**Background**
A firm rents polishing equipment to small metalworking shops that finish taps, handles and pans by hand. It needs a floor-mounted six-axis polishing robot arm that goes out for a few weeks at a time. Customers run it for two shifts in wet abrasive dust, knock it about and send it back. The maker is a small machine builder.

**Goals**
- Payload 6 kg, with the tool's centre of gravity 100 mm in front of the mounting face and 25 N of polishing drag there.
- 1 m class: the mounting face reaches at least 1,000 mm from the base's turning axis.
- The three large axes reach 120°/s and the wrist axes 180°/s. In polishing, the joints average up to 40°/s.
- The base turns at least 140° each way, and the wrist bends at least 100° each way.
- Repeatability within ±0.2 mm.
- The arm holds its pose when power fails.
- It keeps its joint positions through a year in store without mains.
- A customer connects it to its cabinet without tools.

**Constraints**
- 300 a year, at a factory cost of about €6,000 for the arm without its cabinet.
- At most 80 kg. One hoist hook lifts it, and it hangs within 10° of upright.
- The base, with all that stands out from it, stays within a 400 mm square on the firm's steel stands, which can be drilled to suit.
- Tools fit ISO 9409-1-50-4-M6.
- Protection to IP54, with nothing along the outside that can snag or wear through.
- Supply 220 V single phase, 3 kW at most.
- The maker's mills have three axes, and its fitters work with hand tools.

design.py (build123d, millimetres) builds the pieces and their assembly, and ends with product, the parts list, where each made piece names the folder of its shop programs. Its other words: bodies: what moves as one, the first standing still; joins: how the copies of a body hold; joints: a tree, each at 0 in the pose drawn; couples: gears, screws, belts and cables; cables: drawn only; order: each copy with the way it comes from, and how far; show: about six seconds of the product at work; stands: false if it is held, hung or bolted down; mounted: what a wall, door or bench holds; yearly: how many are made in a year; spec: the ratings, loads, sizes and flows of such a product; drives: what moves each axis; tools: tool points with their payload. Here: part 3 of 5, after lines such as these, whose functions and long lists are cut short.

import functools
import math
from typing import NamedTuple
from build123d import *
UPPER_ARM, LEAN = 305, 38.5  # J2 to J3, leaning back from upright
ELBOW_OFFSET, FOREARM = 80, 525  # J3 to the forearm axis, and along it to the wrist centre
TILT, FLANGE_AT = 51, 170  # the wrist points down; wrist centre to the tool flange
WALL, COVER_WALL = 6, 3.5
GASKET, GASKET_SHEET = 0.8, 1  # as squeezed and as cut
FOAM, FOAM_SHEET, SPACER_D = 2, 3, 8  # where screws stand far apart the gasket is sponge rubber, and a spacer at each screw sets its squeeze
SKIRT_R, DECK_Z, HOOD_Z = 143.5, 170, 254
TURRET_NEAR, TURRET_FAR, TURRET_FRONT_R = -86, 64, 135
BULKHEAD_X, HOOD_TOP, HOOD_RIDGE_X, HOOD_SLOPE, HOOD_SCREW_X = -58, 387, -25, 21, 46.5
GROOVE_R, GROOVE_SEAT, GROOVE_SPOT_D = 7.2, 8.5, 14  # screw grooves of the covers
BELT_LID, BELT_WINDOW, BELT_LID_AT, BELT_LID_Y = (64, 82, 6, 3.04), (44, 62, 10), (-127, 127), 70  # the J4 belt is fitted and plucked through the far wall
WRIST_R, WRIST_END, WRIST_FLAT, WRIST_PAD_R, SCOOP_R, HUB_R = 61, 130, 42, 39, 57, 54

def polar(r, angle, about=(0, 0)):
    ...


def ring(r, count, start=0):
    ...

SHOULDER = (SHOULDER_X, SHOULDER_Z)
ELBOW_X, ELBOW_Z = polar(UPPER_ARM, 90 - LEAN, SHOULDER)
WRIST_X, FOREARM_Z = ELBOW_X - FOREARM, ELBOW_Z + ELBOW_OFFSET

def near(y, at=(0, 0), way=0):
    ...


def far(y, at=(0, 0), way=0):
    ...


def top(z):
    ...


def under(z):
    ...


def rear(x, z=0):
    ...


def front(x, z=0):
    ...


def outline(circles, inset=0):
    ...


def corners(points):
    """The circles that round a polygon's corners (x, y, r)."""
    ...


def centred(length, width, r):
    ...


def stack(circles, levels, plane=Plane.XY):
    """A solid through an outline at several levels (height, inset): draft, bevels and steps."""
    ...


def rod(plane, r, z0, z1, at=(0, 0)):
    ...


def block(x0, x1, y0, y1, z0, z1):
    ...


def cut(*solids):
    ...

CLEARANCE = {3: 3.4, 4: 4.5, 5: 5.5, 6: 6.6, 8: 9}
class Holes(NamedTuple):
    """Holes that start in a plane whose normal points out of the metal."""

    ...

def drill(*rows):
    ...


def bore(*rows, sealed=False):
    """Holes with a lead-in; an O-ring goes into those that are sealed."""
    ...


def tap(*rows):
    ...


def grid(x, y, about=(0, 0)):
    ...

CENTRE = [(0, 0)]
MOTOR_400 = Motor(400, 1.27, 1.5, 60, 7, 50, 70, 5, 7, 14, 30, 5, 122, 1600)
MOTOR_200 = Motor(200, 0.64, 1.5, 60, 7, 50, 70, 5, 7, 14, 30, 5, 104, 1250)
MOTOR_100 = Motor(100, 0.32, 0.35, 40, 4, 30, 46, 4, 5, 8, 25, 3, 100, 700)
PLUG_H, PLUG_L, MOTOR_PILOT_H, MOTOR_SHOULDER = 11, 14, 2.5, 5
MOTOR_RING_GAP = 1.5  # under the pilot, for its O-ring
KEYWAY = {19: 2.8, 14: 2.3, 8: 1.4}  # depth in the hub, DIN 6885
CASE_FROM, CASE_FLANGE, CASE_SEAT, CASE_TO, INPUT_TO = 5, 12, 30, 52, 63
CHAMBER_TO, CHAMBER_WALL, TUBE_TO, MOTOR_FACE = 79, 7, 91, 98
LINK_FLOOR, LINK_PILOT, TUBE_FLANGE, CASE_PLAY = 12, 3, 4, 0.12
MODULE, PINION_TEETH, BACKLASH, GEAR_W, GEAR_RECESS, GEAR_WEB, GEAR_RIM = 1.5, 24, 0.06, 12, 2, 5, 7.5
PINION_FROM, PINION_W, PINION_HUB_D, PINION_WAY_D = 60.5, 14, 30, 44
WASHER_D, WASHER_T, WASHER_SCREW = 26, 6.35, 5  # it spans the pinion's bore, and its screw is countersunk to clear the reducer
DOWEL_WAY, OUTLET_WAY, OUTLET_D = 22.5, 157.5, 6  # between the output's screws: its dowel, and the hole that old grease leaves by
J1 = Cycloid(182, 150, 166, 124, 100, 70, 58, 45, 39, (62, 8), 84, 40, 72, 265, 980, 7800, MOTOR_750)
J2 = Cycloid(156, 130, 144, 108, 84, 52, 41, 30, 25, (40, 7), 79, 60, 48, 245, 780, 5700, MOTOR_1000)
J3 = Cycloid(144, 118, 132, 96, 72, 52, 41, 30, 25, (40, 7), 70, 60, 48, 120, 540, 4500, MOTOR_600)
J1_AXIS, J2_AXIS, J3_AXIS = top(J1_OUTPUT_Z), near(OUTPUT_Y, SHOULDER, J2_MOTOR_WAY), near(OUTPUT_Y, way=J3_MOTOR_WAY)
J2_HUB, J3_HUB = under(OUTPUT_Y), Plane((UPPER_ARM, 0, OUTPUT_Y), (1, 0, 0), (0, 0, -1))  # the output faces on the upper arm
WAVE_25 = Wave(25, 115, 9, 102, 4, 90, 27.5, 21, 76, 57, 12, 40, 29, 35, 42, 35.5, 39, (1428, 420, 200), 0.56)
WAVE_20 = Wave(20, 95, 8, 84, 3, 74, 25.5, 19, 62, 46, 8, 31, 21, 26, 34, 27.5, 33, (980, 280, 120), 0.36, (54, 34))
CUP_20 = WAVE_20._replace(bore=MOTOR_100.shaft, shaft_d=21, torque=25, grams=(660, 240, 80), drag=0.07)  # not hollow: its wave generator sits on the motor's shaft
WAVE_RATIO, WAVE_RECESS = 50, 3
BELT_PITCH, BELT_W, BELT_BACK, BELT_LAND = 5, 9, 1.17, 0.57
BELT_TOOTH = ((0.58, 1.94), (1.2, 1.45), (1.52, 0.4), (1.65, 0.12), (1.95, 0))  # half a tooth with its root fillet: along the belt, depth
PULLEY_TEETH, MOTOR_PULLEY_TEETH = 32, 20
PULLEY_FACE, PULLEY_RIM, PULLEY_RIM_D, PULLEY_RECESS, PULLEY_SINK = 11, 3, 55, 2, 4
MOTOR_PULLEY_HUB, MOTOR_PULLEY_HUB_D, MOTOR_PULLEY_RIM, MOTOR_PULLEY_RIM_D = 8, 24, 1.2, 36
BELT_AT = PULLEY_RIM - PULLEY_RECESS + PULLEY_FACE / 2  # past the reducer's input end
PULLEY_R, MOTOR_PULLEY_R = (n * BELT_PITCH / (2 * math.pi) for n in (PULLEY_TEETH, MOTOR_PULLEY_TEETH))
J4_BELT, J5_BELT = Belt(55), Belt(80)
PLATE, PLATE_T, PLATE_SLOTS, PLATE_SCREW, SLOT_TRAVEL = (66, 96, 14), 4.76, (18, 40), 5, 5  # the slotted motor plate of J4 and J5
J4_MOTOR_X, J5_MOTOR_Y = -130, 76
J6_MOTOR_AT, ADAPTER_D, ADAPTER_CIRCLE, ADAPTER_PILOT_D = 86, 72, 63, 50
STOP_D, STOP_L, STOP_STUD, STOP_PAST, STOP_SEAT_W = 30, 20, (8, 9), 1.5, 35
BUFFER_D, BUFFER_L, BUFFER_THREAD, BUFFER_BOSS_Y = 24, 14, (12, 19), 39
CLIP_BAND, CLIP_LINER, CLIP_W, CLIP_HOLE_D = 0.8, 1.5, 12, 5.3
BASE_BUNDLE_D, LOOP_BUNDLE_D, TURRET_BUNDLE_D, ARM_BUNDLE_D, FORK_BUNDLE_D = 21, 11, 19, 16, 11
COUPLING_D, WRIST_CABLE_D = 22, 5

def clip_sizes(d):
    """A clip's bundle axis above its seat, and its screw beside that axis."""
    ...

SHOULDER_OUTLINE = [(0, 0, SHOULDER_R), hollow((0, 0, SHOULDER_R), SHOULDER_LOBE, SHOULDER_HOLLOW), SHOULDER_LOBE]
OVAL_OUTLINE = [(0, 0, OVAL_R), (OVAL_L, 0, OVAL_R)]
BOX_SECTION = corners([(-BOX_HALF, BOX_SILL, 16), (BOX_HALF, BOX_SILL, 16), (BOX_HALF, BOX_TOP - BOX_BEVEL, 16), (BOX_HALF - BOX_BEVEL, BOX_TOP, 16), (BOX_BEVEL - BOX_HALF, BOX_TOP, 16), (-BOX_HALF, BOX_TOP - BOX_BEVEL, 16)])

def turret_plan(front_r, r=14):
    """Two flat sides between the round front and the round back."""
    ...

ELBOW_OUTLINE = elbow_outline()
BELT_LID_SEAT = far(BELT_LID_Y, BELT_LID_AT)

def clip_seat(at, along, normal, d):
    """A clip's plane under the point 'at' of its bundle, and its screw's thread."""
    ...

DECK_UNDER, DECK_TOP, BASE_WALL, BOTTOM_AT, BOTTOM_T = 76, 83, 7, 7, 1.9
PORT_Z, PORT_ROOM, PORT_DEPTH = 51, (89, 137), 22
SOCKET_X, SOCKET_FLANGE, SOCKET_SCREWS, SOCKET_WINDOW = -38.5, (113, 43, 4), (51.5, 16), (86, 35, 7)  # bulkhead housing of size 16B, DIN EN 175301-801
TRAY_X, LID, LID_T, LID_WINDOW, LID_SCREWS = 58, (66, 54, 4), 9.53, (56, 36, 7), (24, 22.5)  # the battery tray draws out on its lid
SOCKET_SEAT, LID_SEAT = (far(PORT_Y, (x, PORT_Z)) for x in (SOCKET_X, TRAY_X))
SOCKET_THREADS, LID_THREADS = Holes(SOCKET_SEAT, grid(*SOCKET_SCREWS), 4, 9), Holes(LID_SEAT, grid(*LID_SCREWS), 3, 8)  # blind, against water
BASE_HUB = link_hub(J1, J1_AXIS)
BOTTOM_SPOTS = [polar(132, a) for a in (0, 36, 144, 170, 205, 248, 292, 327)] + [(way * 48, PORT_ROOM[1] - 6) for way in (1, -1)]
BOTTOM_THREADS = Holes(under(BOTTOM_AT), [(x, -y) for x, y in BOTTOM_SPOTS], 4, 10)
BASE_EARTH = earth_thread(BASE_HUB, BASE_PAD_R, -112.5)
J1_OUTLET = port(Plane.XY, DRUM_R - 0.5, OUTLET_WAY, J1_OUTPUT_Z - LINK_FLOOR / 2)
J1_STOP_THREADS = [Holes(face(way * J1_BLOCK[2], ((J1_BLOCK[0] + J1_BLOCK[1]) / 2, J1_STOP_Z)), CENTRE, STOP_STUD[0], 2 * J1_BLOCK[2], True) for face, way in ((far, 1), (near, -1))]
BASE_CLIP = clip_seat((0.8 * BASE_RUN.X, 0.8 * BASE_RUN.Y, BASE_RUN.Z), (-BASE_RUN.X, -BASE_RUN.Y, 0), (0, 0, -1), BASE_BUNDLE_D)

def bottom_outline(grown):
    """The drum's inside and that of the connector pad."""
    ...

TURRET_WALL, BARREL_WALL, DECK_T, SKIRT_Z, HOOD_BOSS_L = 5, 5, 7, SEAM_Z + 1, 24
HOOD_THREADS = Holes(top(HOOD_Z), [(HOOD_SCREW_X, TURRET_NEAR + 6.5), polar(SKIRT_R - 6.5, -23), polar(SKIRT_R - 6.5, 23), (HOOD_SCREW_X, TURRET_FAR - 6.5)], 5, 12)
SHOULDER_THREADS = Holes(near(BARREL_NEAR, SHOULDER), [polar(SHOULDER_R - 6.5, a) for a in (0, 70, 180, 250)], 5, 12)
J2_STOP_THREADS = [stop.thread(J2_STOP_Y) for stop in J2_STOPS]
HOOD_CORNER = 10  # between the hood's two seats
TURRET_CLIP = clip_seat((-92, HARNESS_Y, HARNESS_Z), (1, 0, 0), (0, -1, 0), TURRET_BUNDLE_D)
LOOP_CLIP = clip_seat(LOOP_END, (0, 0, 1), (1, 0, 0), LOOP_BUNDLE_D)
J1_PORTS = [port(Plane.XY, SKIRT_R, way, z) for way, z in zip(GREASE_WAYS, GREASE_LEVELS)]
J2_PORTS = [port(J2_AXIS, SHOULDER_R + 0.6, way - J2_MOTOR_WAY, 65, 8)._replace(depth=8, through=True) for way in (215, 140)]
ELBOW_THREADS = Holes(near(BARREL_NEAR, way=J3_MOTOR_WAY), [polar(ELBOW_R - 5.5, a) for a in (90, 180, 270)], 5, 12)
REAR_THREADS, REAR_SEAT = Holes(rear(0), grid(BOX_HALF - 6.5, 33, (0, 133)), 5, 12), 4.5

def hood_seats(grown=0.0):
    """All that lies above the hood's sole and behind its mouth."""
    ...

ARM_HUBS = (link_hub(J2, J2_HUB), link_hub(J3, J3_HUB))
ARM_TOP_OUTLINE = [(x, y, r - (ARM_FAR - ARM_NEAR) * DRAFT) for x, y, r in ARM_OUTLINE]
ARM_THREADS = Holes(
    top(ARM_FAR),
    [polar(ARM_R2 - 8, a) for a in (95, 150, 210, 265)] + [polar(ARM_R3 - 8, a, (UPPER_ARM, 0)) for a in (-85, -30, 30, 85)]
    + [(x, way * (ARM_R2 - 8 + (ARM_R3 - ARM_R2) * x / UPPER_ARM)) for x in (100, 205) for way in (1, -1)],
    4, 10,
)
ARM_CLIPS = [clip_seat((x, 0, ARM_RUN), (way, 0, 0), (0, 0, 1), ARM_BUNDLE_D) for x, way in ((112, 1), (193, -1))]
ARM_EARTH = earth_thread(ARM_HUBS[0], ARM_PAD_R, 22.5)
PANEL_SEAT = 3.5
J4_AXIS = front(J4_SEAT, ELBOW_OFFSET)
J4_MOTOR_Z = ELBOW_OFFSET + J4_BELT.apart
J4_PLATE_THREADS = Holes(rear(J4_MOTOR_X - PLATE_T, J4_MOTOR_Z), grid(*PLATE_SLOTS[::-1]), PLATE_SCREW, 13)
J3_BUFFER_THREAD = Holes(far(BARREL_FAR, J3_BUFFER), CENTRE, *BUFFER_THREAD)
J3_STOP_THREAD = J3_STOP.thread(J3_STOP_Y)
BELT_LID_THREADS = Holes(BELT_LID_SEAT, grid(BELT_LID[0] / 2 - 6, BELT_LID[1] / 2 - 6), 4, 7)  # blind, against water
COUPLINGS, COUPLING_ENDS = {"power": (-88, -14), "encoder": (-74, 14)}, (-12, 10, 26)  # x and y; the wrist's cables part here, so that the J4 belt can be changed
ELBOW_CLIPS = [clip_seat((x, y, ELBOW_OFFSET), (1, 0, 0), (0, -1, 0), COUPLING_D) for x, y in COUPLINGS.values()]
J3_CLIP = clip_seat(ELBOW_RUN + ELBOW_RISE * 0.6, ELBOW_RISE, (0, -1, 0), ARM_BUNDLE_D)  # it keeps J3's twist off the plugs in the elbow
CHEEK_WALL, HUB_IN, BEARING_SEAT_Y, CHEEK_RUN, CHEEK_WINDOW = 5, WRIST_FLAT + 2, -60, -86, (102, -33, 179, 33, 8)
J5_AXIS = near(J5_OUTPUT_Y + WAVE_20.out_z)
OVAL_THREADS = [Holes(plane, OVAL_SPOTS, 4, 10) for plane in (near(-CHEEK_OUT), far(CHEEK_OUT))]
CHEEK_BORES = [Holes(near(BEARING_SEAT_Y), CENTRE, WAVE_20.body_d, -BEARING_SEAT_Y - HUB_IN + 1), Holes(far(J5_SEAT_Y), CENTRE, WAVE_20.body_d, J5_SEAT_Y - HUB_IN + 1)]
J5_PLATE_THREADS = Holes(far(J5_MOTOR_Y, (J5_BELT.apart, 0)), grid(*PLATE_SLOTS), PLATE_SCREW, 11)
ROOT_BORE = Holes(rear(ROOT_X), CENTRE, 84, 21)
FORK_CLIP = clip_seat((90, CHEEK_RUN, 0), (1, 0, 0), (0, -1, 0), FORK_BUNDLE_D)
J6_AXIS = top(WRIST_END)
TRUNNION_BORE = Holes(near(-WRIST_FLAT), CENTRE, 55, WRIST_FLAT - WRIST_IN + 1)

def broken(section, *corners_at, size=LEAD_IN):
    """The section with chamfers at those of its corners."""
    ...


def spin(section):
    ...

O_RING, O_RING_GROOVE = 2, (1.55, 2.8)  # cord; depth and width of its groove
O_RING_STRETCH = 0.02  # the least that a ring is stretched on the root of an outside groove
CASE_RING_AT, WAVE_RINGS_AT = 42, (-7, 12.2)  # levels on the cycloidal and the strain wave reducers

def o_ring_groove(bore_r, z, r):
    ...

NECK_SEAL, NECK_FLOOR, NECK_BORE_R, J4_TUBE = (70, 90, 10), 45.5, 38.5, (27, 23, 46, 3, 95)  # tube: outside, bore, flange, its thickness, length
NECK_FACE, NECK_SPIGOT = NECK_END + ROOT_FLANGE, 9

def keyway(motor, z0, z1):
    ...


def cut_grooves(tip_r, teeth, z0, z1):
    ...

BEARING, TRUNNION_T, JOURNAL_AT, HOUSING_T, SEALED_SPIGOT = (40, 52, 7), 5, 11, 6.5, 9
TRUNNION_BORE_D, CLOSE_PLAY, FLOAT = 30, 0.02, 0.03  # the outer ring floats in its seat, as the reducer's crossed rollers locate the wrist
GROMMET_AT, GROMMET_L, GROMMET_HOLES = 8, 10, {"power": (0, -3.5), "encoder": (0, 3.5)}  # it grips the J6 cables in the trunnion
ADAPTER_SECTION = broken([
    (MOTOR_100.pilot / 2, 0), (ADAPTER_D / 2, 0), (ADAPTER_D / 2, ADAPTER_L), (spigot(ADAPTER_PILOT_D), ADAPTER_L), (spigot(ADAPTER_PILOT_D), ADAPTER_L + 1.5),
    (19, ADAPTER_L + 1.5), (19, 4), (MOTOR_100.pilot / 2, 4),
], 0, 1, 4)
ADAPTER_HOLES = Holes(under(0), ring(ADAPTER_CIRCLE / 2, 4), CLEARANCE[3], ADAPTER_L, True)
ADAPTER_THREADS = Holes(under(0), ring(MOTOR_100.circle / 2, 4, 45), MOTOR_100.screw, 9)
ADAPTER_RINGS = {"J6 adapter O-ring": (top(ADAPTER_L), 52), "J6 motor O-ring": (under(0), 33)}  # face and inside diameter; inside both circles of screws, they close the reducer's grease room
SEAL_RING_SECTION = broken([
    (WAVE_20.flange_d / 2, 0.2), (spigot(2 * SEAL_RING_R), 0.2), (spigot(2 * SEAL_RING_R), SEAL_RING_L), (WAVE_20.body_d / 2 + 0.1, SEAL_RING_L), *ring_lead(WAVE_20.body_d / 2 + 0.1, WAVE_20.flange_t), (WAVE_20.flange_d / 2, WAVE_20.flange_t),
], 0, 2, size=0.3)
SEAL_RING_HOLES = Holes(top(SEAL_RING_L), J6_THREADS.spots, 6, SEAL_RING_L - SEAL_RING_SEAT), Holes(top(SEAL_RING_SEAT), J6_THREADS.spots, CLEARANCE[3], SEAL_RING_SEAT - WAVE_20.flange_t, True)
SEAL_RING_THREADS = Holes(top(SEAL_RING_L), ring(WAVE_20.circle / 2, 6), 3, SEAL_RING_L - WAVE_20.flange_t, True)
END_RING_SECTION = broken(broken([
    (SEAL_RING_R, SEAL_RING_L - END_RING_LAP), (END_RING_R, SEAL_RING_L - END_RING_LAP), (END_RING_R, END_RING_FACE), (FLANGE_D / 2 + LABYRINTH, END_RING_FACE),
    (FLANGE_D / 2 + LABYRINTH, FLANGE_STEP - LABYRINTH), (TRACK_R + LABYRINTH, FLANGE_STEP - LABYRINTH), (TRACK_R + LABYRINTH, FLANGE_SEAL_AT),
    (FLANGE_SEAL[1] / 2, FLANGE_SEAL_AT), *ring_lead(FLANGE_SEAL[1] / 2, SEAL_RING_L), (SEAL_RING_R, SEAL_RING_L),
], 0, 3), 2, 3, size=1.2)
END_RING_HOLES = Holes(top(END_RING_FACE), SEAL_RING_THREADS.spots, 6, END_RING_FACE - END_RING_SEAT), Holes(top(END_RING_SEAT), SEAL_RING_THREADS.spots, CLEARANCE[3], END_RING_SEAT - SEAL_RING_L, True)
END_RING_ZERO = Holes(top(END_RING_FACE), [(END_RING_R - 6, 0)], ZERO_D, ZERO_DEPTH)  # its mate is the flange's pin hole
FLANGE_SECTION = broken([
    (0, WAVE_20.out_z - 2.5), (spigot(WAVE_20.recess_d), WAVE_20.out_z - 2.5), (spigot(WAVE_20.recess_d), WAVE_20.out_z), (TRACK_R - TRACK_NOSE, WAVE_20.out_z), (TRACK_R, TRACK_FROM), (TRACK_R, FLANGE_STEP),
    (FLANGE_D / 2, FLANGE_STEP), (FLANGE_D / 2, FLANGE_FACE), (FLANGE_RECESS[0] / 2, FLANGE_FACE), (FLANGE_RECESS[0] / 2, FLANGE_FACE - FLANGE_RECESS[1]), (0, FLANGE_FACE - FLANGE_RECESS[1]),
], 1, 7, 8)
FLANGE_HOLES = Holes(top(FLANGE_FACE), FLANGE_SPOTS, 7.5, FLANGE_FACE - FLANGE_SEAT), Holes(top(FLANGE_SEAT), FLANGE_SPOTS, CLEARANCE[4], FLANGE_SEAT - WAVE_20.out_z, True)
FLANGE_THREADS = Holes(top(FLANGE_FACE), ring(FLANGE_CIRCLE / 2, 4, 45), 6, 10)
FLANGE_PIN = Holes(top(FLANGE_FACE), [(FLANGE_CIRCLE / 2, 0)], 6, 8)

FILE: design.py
def make_j6_motor_adapter():
    with BuildPart() as adapter:
        spin(ADAPTER_SECTION)
        drill(ADAPTER_HOLES)
        tap(ADAPTER_THREADS)
        for face, inside_d in ADAPTER_RINGS.values():
            face_groove(face, inside_d)
    return adapter.part


def make_seal_ring():
    with BuildPart() as ring_:
        spin(SEAL_RING_SECTION)
        drill(*SEAL_RING_HOLES)
        tap(SEAL_RING_THREADS)
    return ring_.part


def make_end_ring():
    with BuildPart() as ring_:
        spin(END_RING_SECTION)
        bore(END_RING_HOLES[0], END_RING_ZERO)
        drill(END_RING_HOLES[1])
    return ring_.part


def make_tool_flange():
    with BuildPart() as flange:
        spin(FLANGE_SECTION)
        bore(FLANGE_HOLES[0], FLANGE_PIN)
        drill(FLANGE_HOLES[1])
        tap(FLANGE_THREADS)
    return flange.part


# ---------------------------------------------------------------- sheet pieces and the board
def rounds(spots, d, mode=Mode.SUBTRACT):
    with Locations(*spots):
        Circle(d / 2, mode=mode)


PLATE_THREADS = Holes(top(PLATE_T), ring(MOTOR_400.circle / 2, 4, 45), MOTOR_400.screw, PLATE_T, True)  # for a motor of frame 60


def make_belt_motor_plate():
    """The slots run along x, toward the reducer."""
    with BuildPart() as plate:
        with BuildSketch():
            RectangleRounded(*PLATE)
            Circle(MOTOR_400.pilot / 2 + 0.3, mode=Mode.SUBTRACT)
            with Locations(*grid(*PLATE_SLOTS)):
                SlotCenterToCenter(SLOT_TRAVEL, CLEARANCE[PLATE_SCREW], mode=Mode.SUBTRACT)
        extrude(amount=PLATE_T)
        tap(PLATE_THREADS)
    return plate.part


def make_belt_lid():
    with BuildPart() as lid:
        with BuildSketch():
            RectangleRounded(*BELT_LID[:3])
            rounds(BELT_LID_THREADS.spots, CLEARANCE[BELT_LID_THREADS.d])
        extrude(amount=BELT_LID[3])
    return lid.part


WASHER_HOLE, SUNK_HEAD = Holes(under(0), CENTRE, CLEARANCE[WASHER_SCREW], WASHER_T, True), 2.24  # an ISO 10642 head, in diameters


def make_pinion_washer():
    with BuildPart() as washer:
        with BuildSketch():
            Circle(WASHER_D / 2)
        extrude(amount=WASHER_T)
        with Locations(WASHER_HOLE.plane):
            CounterSinkHole(WASHER_HOLE.d / 2, SUNK_HEAD * WASHER_SCREW / 2, counter_sink_angle=90)
    return washer.part


def make_bottom_plate():
    with BuildPart() as plate:
        with BuildSketch():
            add(Face(outline(bottom_outline(3.5))))
            rounds(BOTTOM_SPOTS, CLEARANCE[4])
        extrude(amount=BOTTOM_T)
    return plate.part


TRAY_W, TRAY_L, TRAY_T, TRAY_H, TRAY_Z = 54, 112, 2.28, 28, 37
LID_HOLES = Holes(top(LID_T), LID_THREADS.spots, CLEARANCE[3], LID_T, True)
TRAY_SCREW_AT = (12, 22.5)  # beside the tray's middle, above its underside
TRAY_THREADS = Holes(under(0), [(way * TRAY_SCREW_AT[0], TRAY_Z + TRAY_SCREW_AT[1] - PORT_Z) for way in (1, -1)], 3, 6.8)  # blind, against water


def make_battery_lid():
    """It is left bare, so that its screws bond it to the base."""
    with BuildPart() as lid:
        with BuildSketch():
            RectangleRounded(*LID)
        extrude(amount=LID_T)
        drill(LID_HOLES)
        tap(TRAY_THREADS)
    return lid.part


BOARD, BOARD_CORNER, BOARD_AT, BOARD_HOLES, STANDOFF_H = (52, 42, 1.6), 2, (0, -90), grid(22, 17), 8
BOARD_PLUGS = {"J1": (12, 6), "J2": (-12, 6), "J3": (0, -15)}  # two cells in, the encoders' back-up out
CELL_D, CELL_L = 14.5, 50.5
CELL_CLIPS = [clip_seat((way * 17.5, y, TRAY_T + clip_sizes(CELL_D)[0]), (0, -way, 0), (0, 0, 1), CELL_D) for way, y in ((1, -28), (-1, -44))]
STANDOFF_HOLES = Holes(under(0), [(x, -y) for x, y in grid(*BOARD_HOLES[0], BOARD_AT)], 4.2, TRAY_T, True)  # self-clinching, M3
CLINCH_HOLES = Holes(under(0), [(p.X, -p.Y) for p in (seat.plane.from_local_coords(seat.spots[0]) for seat in CELL_CLIPS)], 6.4, TRAY_T, True)  # self-clinching, M5
TRAY_HOLES = Holes(far(0), [(way * TRAY_SCREW_AT[0], -TRAY_SCREW_AT[1]) for way in (1, -1)], CLEARANCE[TRAY_THREADS.d], TRAY_T, True)


def make_battery_tray():
    """Its flange lies on y = 0, against the lid."""
    with BuildPart() as tray:
        with BuildSketch(rear(0)) as section:
            Polygon((0, 0), (0, TRAY_H), (-TRAY_T, TRAY_H), (-TRAY_T, TRAY_T), (-TRAY_L, TRAY_T), (-TRAY_L, 0), align=None)
            fillet(section.vertices().sort_by_distance((0, 0))[0], 2 * TRAY_T)
            fillet(section.vertices().sort_by_distance((-TRAY_T, TRAY_T))[0], TRAY_T)
        extrude(amount=TRAY_W / 2, both=True)
        drill(TRAY_HOLES, STANDOFF_HOLES, CLINCH_HOLES)
    return tray.part


def make_battery_board():
    with BuildPart() as board:
        with BuildSketch():
            RectangleRounded(*BOARD[:2], BOARD_CORNER)
            rounds(BOARD_HOLES, 3.2)
        extrude(amount=BOARD[2])
    return board.part


def gasket_face(circles, land, spots, hole_d, inner=None):
    with BuildSketch() as face:
        add(Face(outline(circles, 0.2)))
        with BuildSketch(mode=Mode.SUBTRACT):
            add(Face(inner or outline(circles, land)))
            rounds(spots, hole_d + 6)
        rounds(spots, hole_d)
    return face.sketch


def gasket(circles, land, threads, inner=None):
    with BuildPart() as sheet:
        extrude(gasket_face(circles, land, threads.spots, CLEARANCE[threads.d], inner), amount=GASKET)
    return sheet.part


def foam_gasket(circles, land, spots):
    """It is drawn as cut; its holes hold the spacers."""
    with BuildPart() as sheet:
        extrude(gasket_face(circles, land, spots, SPACER_D), amount=FOAM_SHEET)
    return sheet.part


def make_shoulder_gasket():
    return gasket(SHOULDER_OUTLINE, BARREL_WALL, SHOULDER_THREADS)


def make_elbow_gasket():
    return foam_gasket(ELBOW_OUTLINE, BARREL_WALL, ELBOW_THREADS.spots)


def make_rear_gasket():
    return gasket(BOX_SECTION, WALL, REAR_THREADS)


def make_arm_gasket():
    return gasket(ARM_TOP_OUTLINE, BARREL_WALL, ARM_THREADS)

def make_oval_gasket():
    return gasket(OVAL_OUTLINE, CHEEK_WALL, OVAL_THREADS[0])


def make_bottom_gasket():
    return foam_gasket(bottom_outline(3.5), 7, BOTTOM_SPOTS)


def make_socket_gasket():
    return gasket(centred(*SOCKET_FLANGE), 0, SOCKET_THREADS, outline(centred(*SOCKET_WINDOW)))


def make_hood_gasket():
    """It runs round the hood's sole and up round its mouth, and is drawn as cut."""
    edge, land, plan, squeeze = 0.5, 6.5, turret_plan(TURRET_FRONT_R), FOAM_SHEET - FOAM
    mouth = corners([(y, z, 9) for y, z in ((TURRET_NEAR, DECK_Z), (TURRET_FAR, DECK_Z), (TURRET_FAR, HOOD_TOP - 10), (49, HOOD_TOP - 1), (-61, HOOD_TOP - 1), (TURRET_NEAR, HOOD_TOP - 29))])
    with BuildPart() as sheet:
        with BuildSketch(top(HOOD_Z - FOAM_SHEET)) as sole:
            add(Face(outline(plan, edge)))
            with BuildSketch(mode=Mode.SUBTRACT):
                add(Face(outline(plan, land)))
                rounds(HOOD_THREADS.spots, SPACER_D + 6)
            rounds(HOOD_THREADS.spots, SPACER_D)
        extrude(sole.sketch, amount=HOOD_CORNER + FOAM_SHEET + 1)
        extrude(rear(BULKHEAD_X - 1) * Face(outline(mouth, edge), [outline(mouth, land)]), amount=FOAM_SHEET + 2, dir=(1, 0, 0))
        add(hood_seats(FOAM), mode=Mode.INTERSECT)
        cut(hood_seats(-squeeze))
    return sheet.part


def make_lid_gasket():
    return gasket(centred(*LID), 0, LID_THREADS, outline(centred(*LID_WINDOW)))


def make_belt_lid_gasket():
    return gasket(centred(*BELT_LID[:3]), 0, BELT_LID_THREADS, outline(centred(*BELT_WINDOW)))


# ---------------------------------------------------------------- bought parts
CAP_HEAD, HEX_KEY = {3: 5.5, 4: 7, 5: 8.5, 6: 10, 8: 13, 12: 18}, {3: 2.5, 4: 3, 5: 4, 6: 5, 8: 6, 12: 10}
RUNNING = 0.03  # a side, inside bought units


def hex_socket(z, across_flats, depth):
    with BuildSketch(top(z)) as socket:
        RegularPolygon(across_flats / 2, 6, major_radius=False)
    extrude(socket.sketch, amount=-depth, mode=Mode.SUBTRACT)


@functools.cache
def make_screw(standard, d, length):
    r, tip = d / 2, 0.1 * d
    with BuildPart() as screw:
        shank = [(0, -length), (r - tip, -length), (r, tip - length), (r, 0)]
        if standard == "ISO4762":
            spin([*shank, (CAP_HEAD[d] / 2, 0), (CAP_HEAD[d] / 2, 0.9 * d), (0.45 * CAP_HEAD[d], d), (0, d)])
            hex_socket(d, HEX_KEY[d], 0.55 * d)
        elif standard == "ISO7380":
            spin([*shank, (0.95 * d, 0), (0.95 * d, 0.08 * d), (0.86 * d, 0.22 * d), (0.4 * d, 0.55 * d), (0, 0.55 * d)])
            hex_socket(0.55 * d, 0.625 * d, 0.33 * d)
        elif standard == "ISO10642":
            spin([*shank[:-1], (r, r - SUNK_HEAD * r), (SUNK_HEAD * r, 0), (0, 0)])
            hex_socket(0, 0.6 * d, 0.38 * d)
        else:
            spin([*shank, (0, 0)])
            hex_socket(0, r, 0.39 * length)
    return screw.part


@functools.cache
def make_dowel(d, length):
    with BuildPart() as pin:
        spin(broken([(0, 0), (d / 2, 0), (d / 2, length), (0, length)], 1, 2, size=0.1 * d))
    return pin.part


def motor_section(m, z0, z1):
    """The square frame, its corners relieved for the screws."""
    with BuildSketch(top(z0)) as section:
        RectangleRounded(m.frame, m.frame, m.corner)
        with PolarLocations(m.circle / 2 + 2, 4, 45):
            Circle(CAP_HEAD[m.screw] / 2 + 3, mode=Mode.SUBTRACT)
    extrude(section.sketch, amount=z1 - z0)


def motor_plug(m, kind):
    x, y, z = m.plug(kind)
    add(block(x - PLUG_H / 2, -0.28 * m.frame, y - m.frame / 9, y + m.frame / 9, z - PLUG_L / 2, z + PLUG_L / 2))


@functools.cache
def make_motor_stator(m):
    with BuildPart() as stator:
        with BuildSketch():
            RectangleRounded(m.frame, m.frame, m.corner)
            rounds(ring(m.circle / 2, 4, 45), CLEARANCE[m.screw])
        extrude(amount=m.flange)
        add(rod(Plane.XY, m.pilot / 2 - 0.01, -MOTOR_PILOT_H, 0))
        motor_section(m, m.flange, 0.58 * m.length)
        motor_plug(m, "power")
        cut(rod(Plane.XY, m.shaft / 2 + 1.5 + RUNNING, -5, m.length), rod(Plane.XY, 0.27 * m.frame + 0.4, 0.16 * m.length, 0.52 * m.length))
    return stator.part


@functools.cache
def make_motor_brake(m):
    with BuildPart() as brake:
        motor_section(m, 0.58 * m.length, 0.78 * m.length)
        cut(rod(Plane.XY, m.shaft / 2 + 1.5 + RUNNING, 0, m.length))
    return brake.part


@functools.cache
def make_motor_encoder(m):
    with BuildPart() as encoder:
        add(rod(Plane.XY, 0.37 * m.frame, 0.78 * m.length, m.length))
        fillet(encoder.edges().sort_by(Axis.Z)[-1], 0.06 * m.frame)
        motor_plug(m, "encoder")
        cut(rod(Plane.XY, m.shaft / 2 + 2, 0, 0.9 * m.length))
    return encoder.part


def shaft_thread(m):
    return Holes(under(-m.shaft_l), CENTRE, *((5, 14) if m.shaft > 8 else (3, 8)))


@functools.cache
def make_motor_rotor(m):
    with BuildPart() as rotor:
        add(rod(Plane.XY, m.shaft / 2 - 0.005, -m.shaft_l, 0))
        add(rod(Plane.XY, m.shaft / 2 + 1.5, -MOTOR_SHOULDER, 0.88 * m.length))
        add(rod(Plane.XY, 0.27 * m.frame, 0.16 * m.length + 0.3, 0.52 * m.length - 0.3))
        add(block(0, m.shaft / 2 + KEYWAY[m.shaft] - 0.3, 0.01 - m.key / 2, m.key / 2 - 0.01, 2 - m.shaft_l, -MOTOR_SHOULDER - 3))  # the key, DIN 6885
        drill(shaft_thread(m))
    return rotor.part


def cycloid_threads(d):
    return Holes(under(0), ring(d.out_circle / 2, 8), 8, 16), Holes(top(INPUT_TO), ring(d.hub_circle / 2, 6), 4, 8)


def make_cycloid_case(d):
    r, inner = d.body_d / 2 - 0.01, d.out_d / 2 + RUNNING
    with BuildPart() as case:
        spin(broken([
            (inner, CASE_FROM), (r, CASE_FROM), (r, CASE_FLANGE), (d.flange_d / 2, CASE_FLANGE), (d.flange_d / 2, CASE_SEAT), (r, CASE_SEAT), *o_ring_groove(d.body_d / 2, CASE_RING_AT, r),
            (r, CASE_TO), (d.hub_d / 2 + RUNNING, CASE_TO), (d.hub_d / 2 + RUNNING, CASE_TO - 6), (inner, CASE_TO - 6),
        ], 1, 3, 10, size=1))
        drill(Holes(top(CASE_SEAT), ring(d.case_circle / 2, 12, 15), CLEARANCE[6], CASE_SEAT - CASE_FLANGE))
    return case.part


def face_groove(face, inside_d):
    with BuildSketch(face) as groove_:
        Circle((inside_d + O_RING + O_RING_GROOVE[1]) / 2)
        rounds(CENTRE, inside_d + O_RING - O_RING_GROOVE[1])
    extrude(groove_.sketch, amount=-O_RING_GROOVE[0], mode=Mode.SUBTRACT)


def make_cycloid_output(d):
    stem, bore_r = d.hub_d / 2 - 3 + RUNNING, d.tube_d / 2 + 0.3
    with BuildPart() as carrier:
        spin(broken([(bore_r, 0), (d.out_d / 2 - 0.01, 0), (d.out_d / 2 - 0.01, CASE_TO - 6.1), (stem, CASE_TO - 6.1), (stem, 8), (bore_r, 8)], 1))
        drill(cycloid_threads(d)[0], Holes(under(0), CENTRE, d.tube_d + 2 * O_RING_GROOVE[0], O_RING_GROOVE[1]))
        drill(Holes(under(0), [polar(d.out_circle / 2, 2 * DOWEL_WAY - OUTLET_WAY)], OUTLET_D, CASE_TO))
        face_groove(under(0), output_ring_bore(d))
        with BuildSketch() as slot:
            with PolarLocations(d.out_circle / 2, 1, -DOWEL_WAY):
                SlotCenterToCenter(0.8, 6.04)  # takes the dowel that clocks it
        extrude(slot.sketch, amount=9, mode=Mode.SUBTRACT)
    return carrier.part


def make_cycloid_input(d):
    r = d.hub_d / 2
    with BuildPart() as shaft:
        spin([(d.tube_d / 2 + 1, 8.1), (r - 3, 8.1), (r - 3, CASE_TO - 6), (r - 0.01, CASE_TO - 6), (r - 0.01, INPUT_TO), (d.tube_d / 2 + 1, INPUT_TO)])
        drill(cycloid_threads(d)[1])
    return shaft.part


def wave_threads(w):
    """In the back of the housing, the output and the input end."""
    return (
        Holes(under(-w.depth), ring(ADAPTER_CIRCLE / 2, 4), 3, 8),
        Holes(top(w.out_z), ring(w.out_circle / 2, w.out_screws), 4, 8),
        Holes(under(w.input_z), ring(w.input_circle / 2, 6), 3, 5),
    )


def generator_section(w, play=0.0):
    """The wave generator on the input shaft."""
    r0, r1, z0, z1 = w.shaft_d / 2 + play, 0.3 * w.body_d + play, 10 - w.depth - play, 19 - w.depth + play
    return [(r0, z0), (r1, z0), (r1, z1), (r0, z1)]


@functools.cache
def make_wave_housing(w):
    r, inner, shaft = w.body_d / 2 - 0.01, w.out_d / 2 + RUNNING, w.shaft_d / 2 + RUNNING
    rear_groove, front_groove = (o_ring_groove(w.body_d / 2, z, r) for z in WAVE_RINGS_AT)
    with BuildPart() as housing:
        spin(broken([
            (ADAPTER_PILOT_D / 2, -w.depth), (r, -w.depth), *rear_groove, (r, 0), (w.flange_d / 2 - 0.02, 0), (w.flange_d / 2 - 0.02, w.flange_t), (r, w.flange_t), *front_groove, (r, w.out_z - 3),
            (inner, w.out_z - 3), (inner, 2), (shaft, 2), *generator_section(w, RUNNING)[::-1], (shaft, 2 - w.depth), (ADAPTER_PILOT_D / 2, 2 - w.depth),
        ], 1, 14, size=0.8))
        drill(Holes(top(w.flange_t), ring(w.circle / 2, 12, 15), w.screw + 0.5, w.flange_t), wave_threads(w)[0])
    return housing.part


@functools.cache
def make_wave_output(w):
    shaft = w.shaft_d / 2 + RUNNING
    with BuildPart() as output:
        spin(broken([(shaft, 2.1), (w.out_d / 2 - 0.01, 2.1), (w.out_d / 2 - 0.01, w.out_z), (w.recess_d / 2, w.out_z), (w.recess_d / 2, w.out_z - WAVE_RECESS), (shaft, w.out_z - WAVE_RECESS)], 2, 3))
        drill(wave_threads(w)[1])
        for inside_d in w.face_rings:
            face_groove(top(w.out_z), inside_d)
    return output.part


@functools.cache
def make_wave_input(w):
    end, collar = w.out_z - WAVE_RECESS - 0.5, 1.9 - w.depth
    with BuildPart() as shaft:
        spin([(w.bore / 2, w.input_z), (w.input_d / 2 - 0.01, w.input_z), (w.input_d / 2 - 0.01, collar), (w.shaft_d / 2, collar), *generator_section(w), (w.shaft_d / 2, end), (w.bore / 2, end)])
        drill(wave_threads(w)[2])
    return shaft.part


J6_SHAFT_END, GENERATOR_HUB_L, GENERATOR_WEB = J6_MOTOR_AT + MOTOR_100.shaft_l - WRIST_END, 19, 4


def make_cup_generator():
    """The wave generator of J6, keyed and screwed to the motor's shaft; its Oldham coupling is drawn as one with it"""
    r, start, seat = CUP_20.shaft_d / 2, J6_SHAFT_END - GENERATOR_HUB_L, J6_SHAFT_END + GENERATOR_WEB
    with BuildPart() as generator:
        spin(broken([
            (CUP_20.bore / 2, start), (r, start), *generator_section(CUP_20), (r, 2), (3.25, 2), (3.25, seat),
            (CLEARANCE[3] / 2, seat), (CLEARANCE[3] / 2, J6_SHAFT_END), (CUP_20.bore / 2, J6_SHAFT_END),
        ], 0))
        cut(keyway(MOTOR_100, start, J6_SHAFT_END))
    return generator.part


MOTOR_PULLEY_MID = MOTOR_PULLEY_HUB + MOTOR_PULLEY_RIM + PULLEY_FACE / 2


def set_screw_thread(m):
    return Holes(far(MOTOR_PULLEY_HUB_D / 2, (0, MOTOR_PULLEY_HUB / 2)), CENTRE, 4, (MOTOR_PULLEY_HUB_D - m.shaft) / 2)


def make_motor_pulley(m):
    """Its hub's end is z = 0."""
    tip_r, z0 = MOTOR_PULLEY_R - BELT_LAND, MOTOR_PULLEY_HUB + MOTOR_PULLEY_RIM
    z1, rim_r = z0 + PULLEY_FACE, MOTOR_PULLEY_RIM_D / 2
    with BuildPart() as wheel:
        spin([
            (m.shaft / 2, 0), (MOTOR_PULLEY_HUB_D / 2, 0), (MOTOR_PULLEY_HUB_D / 2, MOTOR_PULLEY_HUB), (rim_r, MOTOR_PULLEY_HUB), (rim_r, z0), (tip_r + 1, z0),
            (tip_r + 1, z1), (rim_r, z1), (rim_r, z1 + MOTOR_PULLEY_RIM), (m.shaft / 2, z1 + MOTOR_PULLEY_RIM),
        ])
        cut(keyway(m, 0, 30))
        drill(set_screw_thread(m)._replace(depth=MOTOR_PULLEY_HUB_D / 2))
        cut_grooves(tip_r, MOTOR_PULLEY_TEETH, z0, z1)
    return wheel.part


def belt_point(b, s, h):
    """The point s along the belt, clockwise from the top of the reducer's pulley, and h outside the pitch line."""
    a, wrap = b.slant, MOTOR_PULLEY_R * (math.pi - 2 * b.slant)
    if s < b.run:
        return (PULLEY_R + h) * math.sin(a) + s * math.cos(a), (PULLEY_R + h) * math.cos(a) - s * math.sin(a)
    if s < b.run + wrap:
        return polar(MOTOR_PULLEY_R + h, math.degrees(math.pi / 2 - a - (s - b.run) / MOTOR_PULLEY_R), (b.apart, 0))
    if s < 2 * b.run + wrap:
        x, y = belt_point(b, 2 * b.run + wrap - s - 1e-9, h)
        return x, -y
    return polar(PULLEY_R + h, math.degrees(a - math.pi / 2 - (s - 2 * b.run - wrap) / PULLEY_R))


def make_belt(b):
    tooth = [(-u, depth) for u, depth in BELT_TOOTH[::-1]] + list(BELT_TOOTH)
    inside = [belt_point(b, (k + 0.5) * BELT_PITCH + u, -BELT_LAND - depth + 0.04) for k in range(b.teeth) for u, depth in tooth]
    with BuildPart() as belt:
        with BuildSketch():
            add(Face(outline([(0, 0, PULLEY_R + BELT_BACK), (b.apart, 0, MOTOR_PULLEY_R + BELT_BACK)])))
            Polygon(*inside[::-1], align=None, mode=Mode.SUBTRACT)
        extrude(amount=BELT_W / 2, both=True)
    return belt.part


@functools.cache
def make_lip_seal(d, outside, w, dust_lip=False):
    """DIN 3760 type A, or with a dust lip AS; its open side is z = w."""
    r, h = d / 2, (outside - d) / 2
    case = [(0.93, 0), (1, 0.1), (1, 0.9), (0.93, 1), (0.76, 1), (0.72, 0.95), (0.72, 0.28)]
    lip = [(0.3, 0.28), (0.25, 0.42), (0.38, 0.6), (0.38, 0.85), (0.23, 0.95), (0, 0.72), (0.205, 0.28)]
    lip += [(0.21, 0.18), (0, 0.1), (0, 0.04), (0.22, 0.02)] * dust_lip + [(0.22, 0)]
    with BuildPart() as seal:
        spin([(r + a * h, b * w) for a, b in case] + [(r + a * w, b * w) for a, b in lip])
    return seal.part


def o_ring_bore(seat_d):
    """The size, in whole millimetres, of the ring that seals a spigot in its bore."""
    return math.floor((seat_d - 2 * O_RING_GROOVE[0]) / (1 + O_RING_STRETCH))


def output_ring_bore(d):
    return d.out_d - 10


def make_o_ring(inside_d):
    with BuildPart() as ring_:
        Torus((inside_d + O_RING) / 2, O_RING / 2)
    return ring_.part


def make_bearing_ring(outer):
    """The balls are drawn as a bead on the inner ring, which runs in the outer ring's groove"""
    inside, outside, w = BEARING
    side, rim = (1, outside / 2) if outer else (-1, inside / 2)
    r = (inside + outside) / 4 + side * RUNNING
    half = [(rim, 0), (r + side * 0.6, 0), (r + side * 0.6, 1), (r, 1), (r, 2 - side * RUNNING), (r + 1.2, 2.6 - side * RUNNING)]
    with BuildPart() as race:
        spin((half + [(x, w - z) for x, z in half[::-1]])[::-side])
    return race.part


def make_buffer():
    """The steel sleeve that the screw clamps is drawn as one with its polyurethane"""
    bore_r = BUFFER_THREAD[0] / 2 + 0.1
    with BuildPart() as bush:
        spin(broken([(bore_r, 0), (BUFFER_D / 2, 0), (BUFFER_D / 2, BUFFER_L), (bore_r, BUFFER_L)], 1, 2, size=1))
    return bush.part


def make_stop_buffer():
    """It seats on z = 0. The steel plate and stud are drawn as one with the polyurethane"""
    r, length = STOP_STUD[0] / 2, STOP_STUD[1]
    with BuildPart() as stop:
        spin(broken([(0, -length), (r, -length), (r, 0), (STOP_D / 2, 0), (STOP_D / 2, STOP_L), (0, STOP_L)], 1, 4, size=1))
    return stop.part


def make_spacer(screw):
    with BuildPart() as spacer:
        with BuildSketch():
            Circle(SPACER_D / 2)
            rounds(CENTRE, screw + 0.3)
        extrude(amount=FOAM)
    return spacer.part


def make_washer(inside, outside, thick):
    with BuildPart() as washer:
        with BuildSketch():
            Circle(outside / 2)
            rounds(CENTRE, inside)
        extrude(amount=thick)
    return washer.part


def make_grommet():
    """It is slit to take the cables, and drawn shut"""
    with BuildPart() as grommet:
        spin(broken([(0, 0), (TRUNNION_BORE_D / 2 + 0.3, 0), (TRUNNION_BORE_D / 2 + 0.3, GROMMET_L), (0, GROMMET_L)], 1, size=1))
        drill(Holes(top(GROMMET_L), list(GROMMET_HOLES.values()), WRIST_CABLE_D, GROMMET_L))
    return grommet.part


@functools.cache
def make_clip(d):
    """Its bundle runs along y. Band and rubber lining are drawn as one, closed on what they grip"""
    high, aside = clip_sizes(d)
    with BuildPart() as clip:
        with BuildSketch(Plane.XZ):
            with Locations((0, high)):
                Circle(high - 0.05)
            Rectangle(aside + CLIP_W / 2, 2 * CLIP_BAND, align=(Align.MIN, Align.MIN))
            rounds([(0, high)], d)
        extrude(amount=CLIP_W / 2, both=True)
        drill(Holes(top(2 * CLIP_BAND), [(aside, 0)], CLIP_HOLE_D, 2 * CLIP_BAND))
    return clip.part


SOCKET_FLANGE_T, SOCKET_SHELL, SOCKET_H, SOCKET_INSERT, SOCKET_DEPTH, MODULE_PITCH = 4, (93, 43, 5), 29, (64, 33, 3), 16, 14.7
SOCKET_PINS = (  # the module's place, columns and rows, their pitches, the pins' diameter
    (-1, 4, 5, 6.5, 6, 2.5),  # motor phases, two places wide
    (0.5, 3, 4, 4, 7, 1.6),  # brakes
    (1.5, 4, 5, 2.6, 4, 1),  # encoders, inside their own shield
)


def make_socket():
    """The inlet, which has the pins. Its flange lies on z = 0; housing, frame, modules and the lever as it lies shut are drawn as one"""
    floor, (length, width, corner) = 10, SOCKET_SHELL
    with BuildPart() as socket:
        with BuildSketch():
            RectangleRounded(*SOCKET_FLANGE)
            rounds(SOCKET_THREADS.spots, CLEARANCE[4])
        extrude(amount=SOCKET_FLANGE_T)
        add([stack(centred(*SOCKET_SHELL), [(SOCKET_FLANGE_T, 0.1), (SOCKET_H, 0.6)]), stack(centred(*SOCKET_INSERT), [(-SOCKET_DEPTH, 0), (0, 0)])])
        cut(stack(centred(*SOCKET_SHELL), [(floor, 3.6), (SOCKET_H, 3.6)]))
        for place, columns, rows, step_x, step_y, d in SOCKET_PINS:
            with Locations((place * MODULE_PITCH, 0, floor)), GridLocations(step_x, step_y, columns, rows):
                Cylinder(d / 2, 9, align=(Align.CENTER, Align.CENTER, Align.MIN))
        with Locations(*((way * (2 * MODULE_PITCH + 5), 0, floor) for way in (1, -1))):
            Box(1.5, 10, 14, align=(Align.CENTER, Align.CENTER, Align.MIN))  # the earth blades, which meet first
        for way in (1, -1):
            add(block(way * length / 2 - 1, way * length / 2 + 1, -width / 2 - 8, 6, 14, 26))
        add(block(-length / 2, length / 2, -width / 2 - 8, -width / 2 - 4, 14, 26))
    return socket.part


def make_coupling_half(plug):
    """An in-line connector in the elbow; z = 0 lies under its clip."""
    (start, joint, end), r, nose, insert = COUPLING_ENDS, COUPLING_D / 2, 8, 6
    with BuildPart() as half:
        if plug:
            spin(broken([(0, joint - insert), (nose - RUNNING, joint - insert), (nose - RUNNING, joint), (r, joint), (r, end - 6), (nose, end), (0, end)], 1, 3))
        else:
            spin(broken([(0, start), (r, start), (r, joint), (nose, joint), (nose, joint - insert), (0, joint - insert)], 1, 2))
    return half.part


TERMINAL_D, TERMINAL_HOLE_D, TERMINAL_T, BARREL_D, BARREL_L = 8.5, 4.3, 0.8, 4, 4.8
SLEEVE_D, SLEEVE_FROM, SLEEVE_TO = 4.9, 7.8, 18.3
TERMINAL_WIRE = rear(0, BARREL_D / 2)


def make_ring_terminal():
    """Its ring lies on z = 0, and the wire leaves along x."""
    with BuildPart() as terminal:
        with BuildSketch():
            Circle(TERMINAL_D / 2)
            Rectangle(SLEEVE_FROM - 0.2, 0.85 * BARREL_D, align=(Align.MIN, Align.CENTER))
            rounds(CENTRE, TERMINAL_HOLE_D)
        extrude(amount=TERMINAL_T)
        with BuildSketch(TERMINAL_WIRE.offset(SLEEVE_FROM - 0.8)):
            Circle(BARREL_D / 2)
            rounds(CENTRE, BARREL_D - 2 * TERMINAL_T)
        extrude(amount=BARREL_L)
    return terminal.part


def make_terminal_sleeve():
    with BuildPart() as sleeve:
        with BuildSketch(TERMINAL_WIRE.offset(SLEEVE_FROM)):
            Circle(SLEEVE_D / 2)
            rounds(CENTRE, BARREL_D + 2 * RUNNING)
        extrude(amount=SLEEVE_TO - SLEEVE_FROM)
        fillet(sleeve.edges().filter_by(GeomType.CIRCLE).group_by(Axis.X)[-1].sort_by(SortBy.RADIUS)[-1], 0.2)
    return sleeve.part


def make_standoff():
    r = STANDOFF_HOLES.d / 2
    with BuildPart() as standoff:
        spin([(1.5, 0), (r, 0), (r, STANDOFF_H), (1.5, STANDOFF_H)])
    return standoff.part


def make_clinch_nut():
    r = CLINCH_HOLES.d / 2
    with BuildPart() as nut:
        spin([(2.5, -0.9), (r, -0.9), (r, 0), (4.35, 0), (4.35, 2), (2.5, 2)])
    return nut.part


def make_cell():
    with BuildPart() as cell:
        spin(broken([(0, -CELL_L / 2), (CELL_D / 2, -CELL_L / 2), (CELL_D / 2, CELL_L / 2), (0, CELL_L / 2)], 1, 2, size=0.8))
    return cell.part


# ---------------------------------------------------------------- places
ARM = Location(far(0, SHOULDER, 90 - LEAN))
ELBOW = Pos(ELBOW_X, 0, ELBOW_Z)
FORK = Pos(WRIST_X, 0, FOREARM_Z)
WRIST = FORK * Rot(0, -90 - TILT, 0)
HOME = Location()


def at(plane, z=0.0, x=0.0, turn=0.0):
    return Location(plane) * Pos(x, 0, z) * Rot(0, 0, turn)


def over(frame, holes, rise=0.0):
    """A place above each of the holes."""
    return [frame * Location(holes.plane) * Pos(*spot, rise) for spot in holes.spots]


FLIP = Rot(180, 0, 0)
DRIVES = {"J1": (J1, at(J1_AXIS)), "J2": (J2, at(J2_AXIS)), "J3": (J3, ELBOW * at(J3_AXIS))}
OUTPUTS = {"J1": at(J1_AXIS), "J2": ARM * at(J2_HUB), "J3": ARM * at(J3_HUB)}
OUTPUT_DOWEL_TURN = 2 * DOWEL_WAY  # the output's dowel hole is counted from its own face
WAVES = {"J4": (WAVE_25, ELBOW * at(J4_AXIS)), "J5": (WAVE_20, FORK * at(J5_AXIS)), "J6": (CUP_20, WRIST * at(J6_AXIS))}
J4_UNIT, J5_UNIT, J6_UNIT = (place for w, place in WAVES.values())
INPUT_ENDS = {j: place * at(under(w.input_z)) for j, (w, place) in WAVES.items()}
BELTS = {"J4": J4_BELT, "J5": J5_BELT}
PULLEYS = {j: INPUT_ENDS[j] * Rot(0, 0, b.phases[0]) for j, b in BELTS.items()}
MOTORS = {
    **{j: (d.motor, place * Pos(d.apart, 0, MOTOR_FACE)) for j, (d, place) in DRIVES.items()},
    "J4": (MOTOR_400, ELBOW * at(Plane((J4_MOTOR_X, 0, J4_MOTOR_Z), (0, 0, 1), (1, 0, 0)))),
    "J5": (MOTOR_200, FORK * at(near(J5_MOTOR_Y, (J5_BELT.apart, 0), 180))),
    "J6": (MOTOR_100, WRIST * at(Plane((0, 0, J6_MOTOR_AT), (-1, 0, 0), (0, 0, -1)))),
}
MOTOR_PULLEYS = {
    "J4": INPUT_ENDS["J4"] * Pos(J4_BELT.apart, 0, BELT_AT + MOTOR_PULLEY_MID) * Rot(0, 0, J4_BELT.phases[1]) * FLIP,
    "J5": INPUT_ENDS["J5"] * Pos(J5_BELT.apart, 0, BELT_AT - MOTOR_PULLEY_MID) * Rot(0, 0, J5_BELT.phases[1]),
}
ROTORS = {j: MOTORS[j][1] * Rot(0, 0, 180 / PINION_TEETH) for j in DRIVES}
ROTORS |= {j: Location(Plane(MOTORS[j][1].position, Plane(p).x_dir, Plane(MOTORS[j][1]).z_dir)) for j, p in MOTOR_PULLEYS.items()}
ROTORS["J6"] = MOTORS["J6"][1]
WAVE_INPUTS = {j: place * FLIP * Pos(0, 0, -WAVES[j][0].input_z) for j, place in PULLEYS.items()}
WAVE_INPUTS["J6"] = Location(Plane(J6_UNIT.position, Plane(ROTORS["J6"]).x_dir, Plane(J6_UNIT).z_dir))
WAVE_OUTPUTS = {"J4": J4_UNIT, "J5": WRIST * at(J5_AXIS), "J6": J6_UNIT * Rot(0, 0, 22.5)}
PINIONS = {j: ROTORS[j] * Pos(0, 0, PINION_FROM - MOTOR_FACE) for j in DRIVES}
GEARS = {j: place * Pos(0, 0, INPUT_TO - GEAR_RECESS) for j, (d, place) in DRIVES.items()}
PLATES = {j: MOTORS[j][1] * Pos(0, 0, -PLATE_T) for j in BELTS}
ADAPTER = WRIST * at(top(J6_MOTOR_AT))
J4_TUBE_AT = J4_UNIT * at(under(NECK_FLOOR))
TRUNNION = WRIST * at(TRUNNION_BORE.plane)
HOUSING = FORK * at(CHEEK_BORES[0].plane)
GROMMET = TRUNNION * Pos(0, 0, GROMMET_AT)
SOCKET, LID_PLACE = at(SOCKET_SEAT, GASKET), at(LID_SEAT, GASKET)
TRAY = Pos(TRAY_X, LID_PLACE.position.Y, TRAY_Z)
BOARD_PLACE = TRAY * Pos(*BOARD_AT, STANDOFF_H)
COUPLING_PLACES = {kind: ELBOW * Pos(0, y, 0) * at(front(x, ELBOW_OFFSET)) for kind, (x, y) in COUPLINGS.items()}
EARTHS = {
    name: (link, frame * Location(h.plane) * Pos(*h.spots[0]) * Rot(0, 0, math.degrees(math.atan2(*h.spots[0][::-1]))))
    for name, link, frame, h in (("Base earth", "base", HOME, BASE_EARTH), ("Arm earth", "upper arm", ARM, ARM_EARTH))
}
CELLS = [TRAY * Pos(seat.plane.origin.X, -36, TRAY_T + clip_sizes(CELL_D)[0]) * Rot(90, 0, 0) for seat in CELL_CLIPS]
SHOULDER_SEAT, ELBOW_SEAT, REAR_SEAT_AT = at(SHOULDER_THREADS.plane), ELBOW * at(ELBOW_THREADS.plane), ELBOW * at(REAR_THREADS.plane)
ARM_SEAT, OVAL_SEATS, ON_GASKET = ARM * at(ARM_THREADS.plane), [FORK * at(h.plane) for h in OVAL_THREADS], Pos(0, 0, GASKET)
BELT_LID_PLACE, ON_FOAM = ELBOW * at(BELT_LID_SEAT), Pos(0, 0, FOAM)
CLIPS = {  # bundle, body, frame, seats
    "Base clip": (BASE_BUNDLE_D, "base", HOME, [BASE_CLIP]), "Loop clip": (LOOP_BUNDLE_D, "turret", HOME, [LOOP_CLIP]),
    "Turret clip": (TURRET_BUNDLE_D, "turret", HOME, [TURRET_CLIP]), "Arm clip": (ARM_BUNDLE_D, "upper arm", ARM, ARM_CLIPS), "J3 clip": (ARM_BUNDLE_D, "elbow", ELBOW, [J3_CLIP]),
    "Elbow clip": (COUPLING_D, "elbow", ELBOW, ELBOW_CLIPS), "Fork clip": (FORK_BUNDLE_D, "forearm", FORK, [FORK_CLIP]), "Cell clip": (CELL_D, "base", TRAY, CELL_CLIPS),
}
STOPS = {"J1 buffer": ("base", HOME, J1_STOP_THREADS), "J2 buffer": ("turret", HOME, J2_STOP_THREADS), "J3 fold buffer": ("elbow", ELBOW, [J3_STOP_THREAD])}
STOPS = {name: (link, [frame * Location(seat.plane) for seat in seats]) for name, (link, frame, seats) in STOPS.items()}
SPACERS = {  # screw, body, places
    name: (h.d, link, over(frame, h))
    for name, link, frame, h in (("Bottom spacer", "base", HOME, BOTTOM_THREADS), ("Hood spacer", "turret", HOME, HOOD_THREADS), ("Elbow cover spacer", "elbow", ELBOW, ELBOW_THREADS))
}
HUBS = {"J1": ("base", HOME, BASE_HUB), "J2": ("upper arm", ARM, ARM_HUBS[0]), "J3": ("upper arm", ARM, ARM_HUBS[1])}
OUTPUT_WASHERS = {f"{j} output washer": (link, [p * FLIP for p in over(frame, hub.screws, -LINK_FLOOR)]) for j, (link, frame, hub) in HUBS.items()}  # body, places

PLATE_WASHERS = {"J4 plate washer": ("elbow", over(ELBOW, J4_PLATE_THREADS, PLATE_T)), "J5 plate washer": ("forearm", over(FORK, J5_PLATE_THREADS, PLATE_T))}
WASHERS = OUTPUT_WASHERS | PLATE_WASHERS
HOUSINGS = {"J1": "turret", "J2": "turret", "J3": "elbow", "J4": "elbow", "J5": "forearm", "J6": "wrist"}
WAVE_RINGS = {"J4": WAVE_RINGS_AT, "J5": WAVE_RINGS_AT[1:], "J6": WAVE_RINGS_AT}
FACE_RING_Z = O_RING_GROOVE[0] - O_RING / 2  # a ring's middle below the face of its groove
WAVE_FACE_RING = Pos(0, 0, WAVE_20.out_z - FACE_RING_Z)
SPIGOT_RINGS = {  # the bore that it seals, body, places
    **{f"{j} case O-ring": (d.body_d, HOUSINGS[j], [place * Pos(0, 0, CASE_RING_AT)]) for j, (d, place) in DRIVES.items()},
    **{f"{j} case O-ring": (w.body_d, HOUSINGS[j], [place * Pos(0, 0, z) for z in WAVE_RINGS[j]]) for j, (w, place) in WAVES.items()},
    "Neck O-ring": (ROOT_BORE.d, "forearm", [J4_UNIT * Pos(0, 0, NECK_FACE + NECK_SPIGOT / 2)]),
    "Housing O-ring": (WAVE_20.body_d, "forearm", [HOUSING * Pos(0, 0, -SEALED_SPIGOT / 2)]),
    "Trunnion O-ring": (TRUNNION_BORE.d, "wrist", [TRUNNION * Pos(0, 0, -SEALED_SPIGOT / 2)]),
}
O_RINGS = {  # inside diameter as sold, body, places
    **{name: (o_ring_bore(seat_d), link, places) for name, (seat_d, link, places) in SPIGOT_RINGS.items()},
    **{f"{j} output O-ring": (output_ring_bore(d), HUBS[j][0], [place * Pos(0, 0, FACE_RING_Z)]) for j, (d, place) in DRIVES.items()},
    **{f"{j} tube O-ring": (d.tube_d, HUBS[j][0], [place * Pos(0, 0, O_RING_GROOVE[1] / 2)]) for j, (d, place) in DRIVES.items()},
    **{f"{j} motor O-ring": (d.motor.pilot - 2 * O_RING, HOUSINGS[j], [MOTORS[j][1] * Pos(0, 0, -MOTOR_PILOT_H - MOTOR_RING_GAP / 2)]) for j, (d, place) in DRIVES.items()},
    "J5 output O-ring": (WAVE_20.face_rings[0], "wrist", [J5_UNIT * WAVE_FACE_RING]),
    "J6 output O-ring": (WAVE_20.face_rings[0], "flange", [J6_UNIT * WAVE_FACE_RING]),
    "J6 inner O-ring": (WAVE_20.face_rings[1], "flange", [J6_UNIT * WAVE_FACE_RING]),
    **{name: (inside_d, "wrist", [ADAPTER * at(face, -FACE_RING_Z)]) for name, (face, inside_d) in ADAPTER_RINGS.items()},
}


class Screws(NamedTuple):
    d: int
    length: int
    body: str
    places: list
    standard: str = "ISO4762"


# Cap screws are class 12.9. The output screws get 35 N m, for 25 kN on their washers; the countersunk pinion screws, class 10.9, get 7 N m, for 8 kN.
# Screws that run in aluminium, or whose heads bear on it, get the torque of class 8.8 at most.
# Screws go in with thread lock, plugs with thread sealant, and the end ring lies in flange sealant; none of these is drawn
SCREWS = {
    "Bottom screw": Screws(4, 12, "base", over(HOME, BOTTOM_THREADS, FOAM + BOTTOM_T), "ISO7380"),
    "Socket screw": Screws(4, 12, "base", over(HOME, SOCKET_THREADS, GASKET + SOCKET_FLANGE_T)),
    "J1 outlet plug": Screws(10, 10, "base", over(HOME, J1_OUTLET, -1), "ISO4026"),
    "Lid screw": Screws(3, 16, "base", over(LID_PLACE, LID_HOLES)),
    "Tray screw": Screws(TRAY_THREADS.d, 8, "base", over(LID_PLACE, TRAY_THREADS, TRAY_T)),
    "Board screw": Screws(3, 8, "base", [BOARD_PLACE * Pos(*hole, BOARD[2]) for hole in BOARD_HOLES]),
    "Hood screw": Screws(5, 20, "turret", over(HOME, HOOD_THREADS, FOAM + GROOVE_SEAT)),
    "Shoulder cover screw": Screws(5, 20, "turret", over(HOME, SHOULDER_THREADS, GASKET + GROOVE_SEAT)),
    "J1 grease plug": Screws(10, 10, "turret", [p for h in J1_PORTS for p in over(HOME, h, -0.5)], "ISO4026"),
    "J2 grease plug": Screws(8, 8, "turret", [p for h in J2_PORTS for p in over(HOME, h)], "ISO4026"),
    "Arm outlet plug": Screws(8, 8, "upper arm", [p for hub in ARM_HUBS for p in over(ARM, hub.outlet, -0.5)], "ISO4026"),
    "Arm cover screw": Screws(4, 12, "upper arm", over(ARM, ARM_THREADS, GASKET + PANEL_SEAT)),
    "Elbow cover screw": Screws(5, 20, "elbow", over(ELBOW, ELBOW_THREADS, FOAM + GROOVE_SEAT)),
    "Rear cover screw": Screws(5, 16, "elbow", over(ELBOW, REAR_THREADS, GASKET + REAR_SEAT)),
    "Belt lid screw": Screws(4, 10, "elbow", over(ELBOW, BELT_LID_THREADS, GASKET + BELT_LID[3])),
    "J3 buffer screw": Screws(BUFFER_THREAD[0], 30, "elbow", over(ELBOW, J3_BUFFER_THREAD, BUFFER_L)),
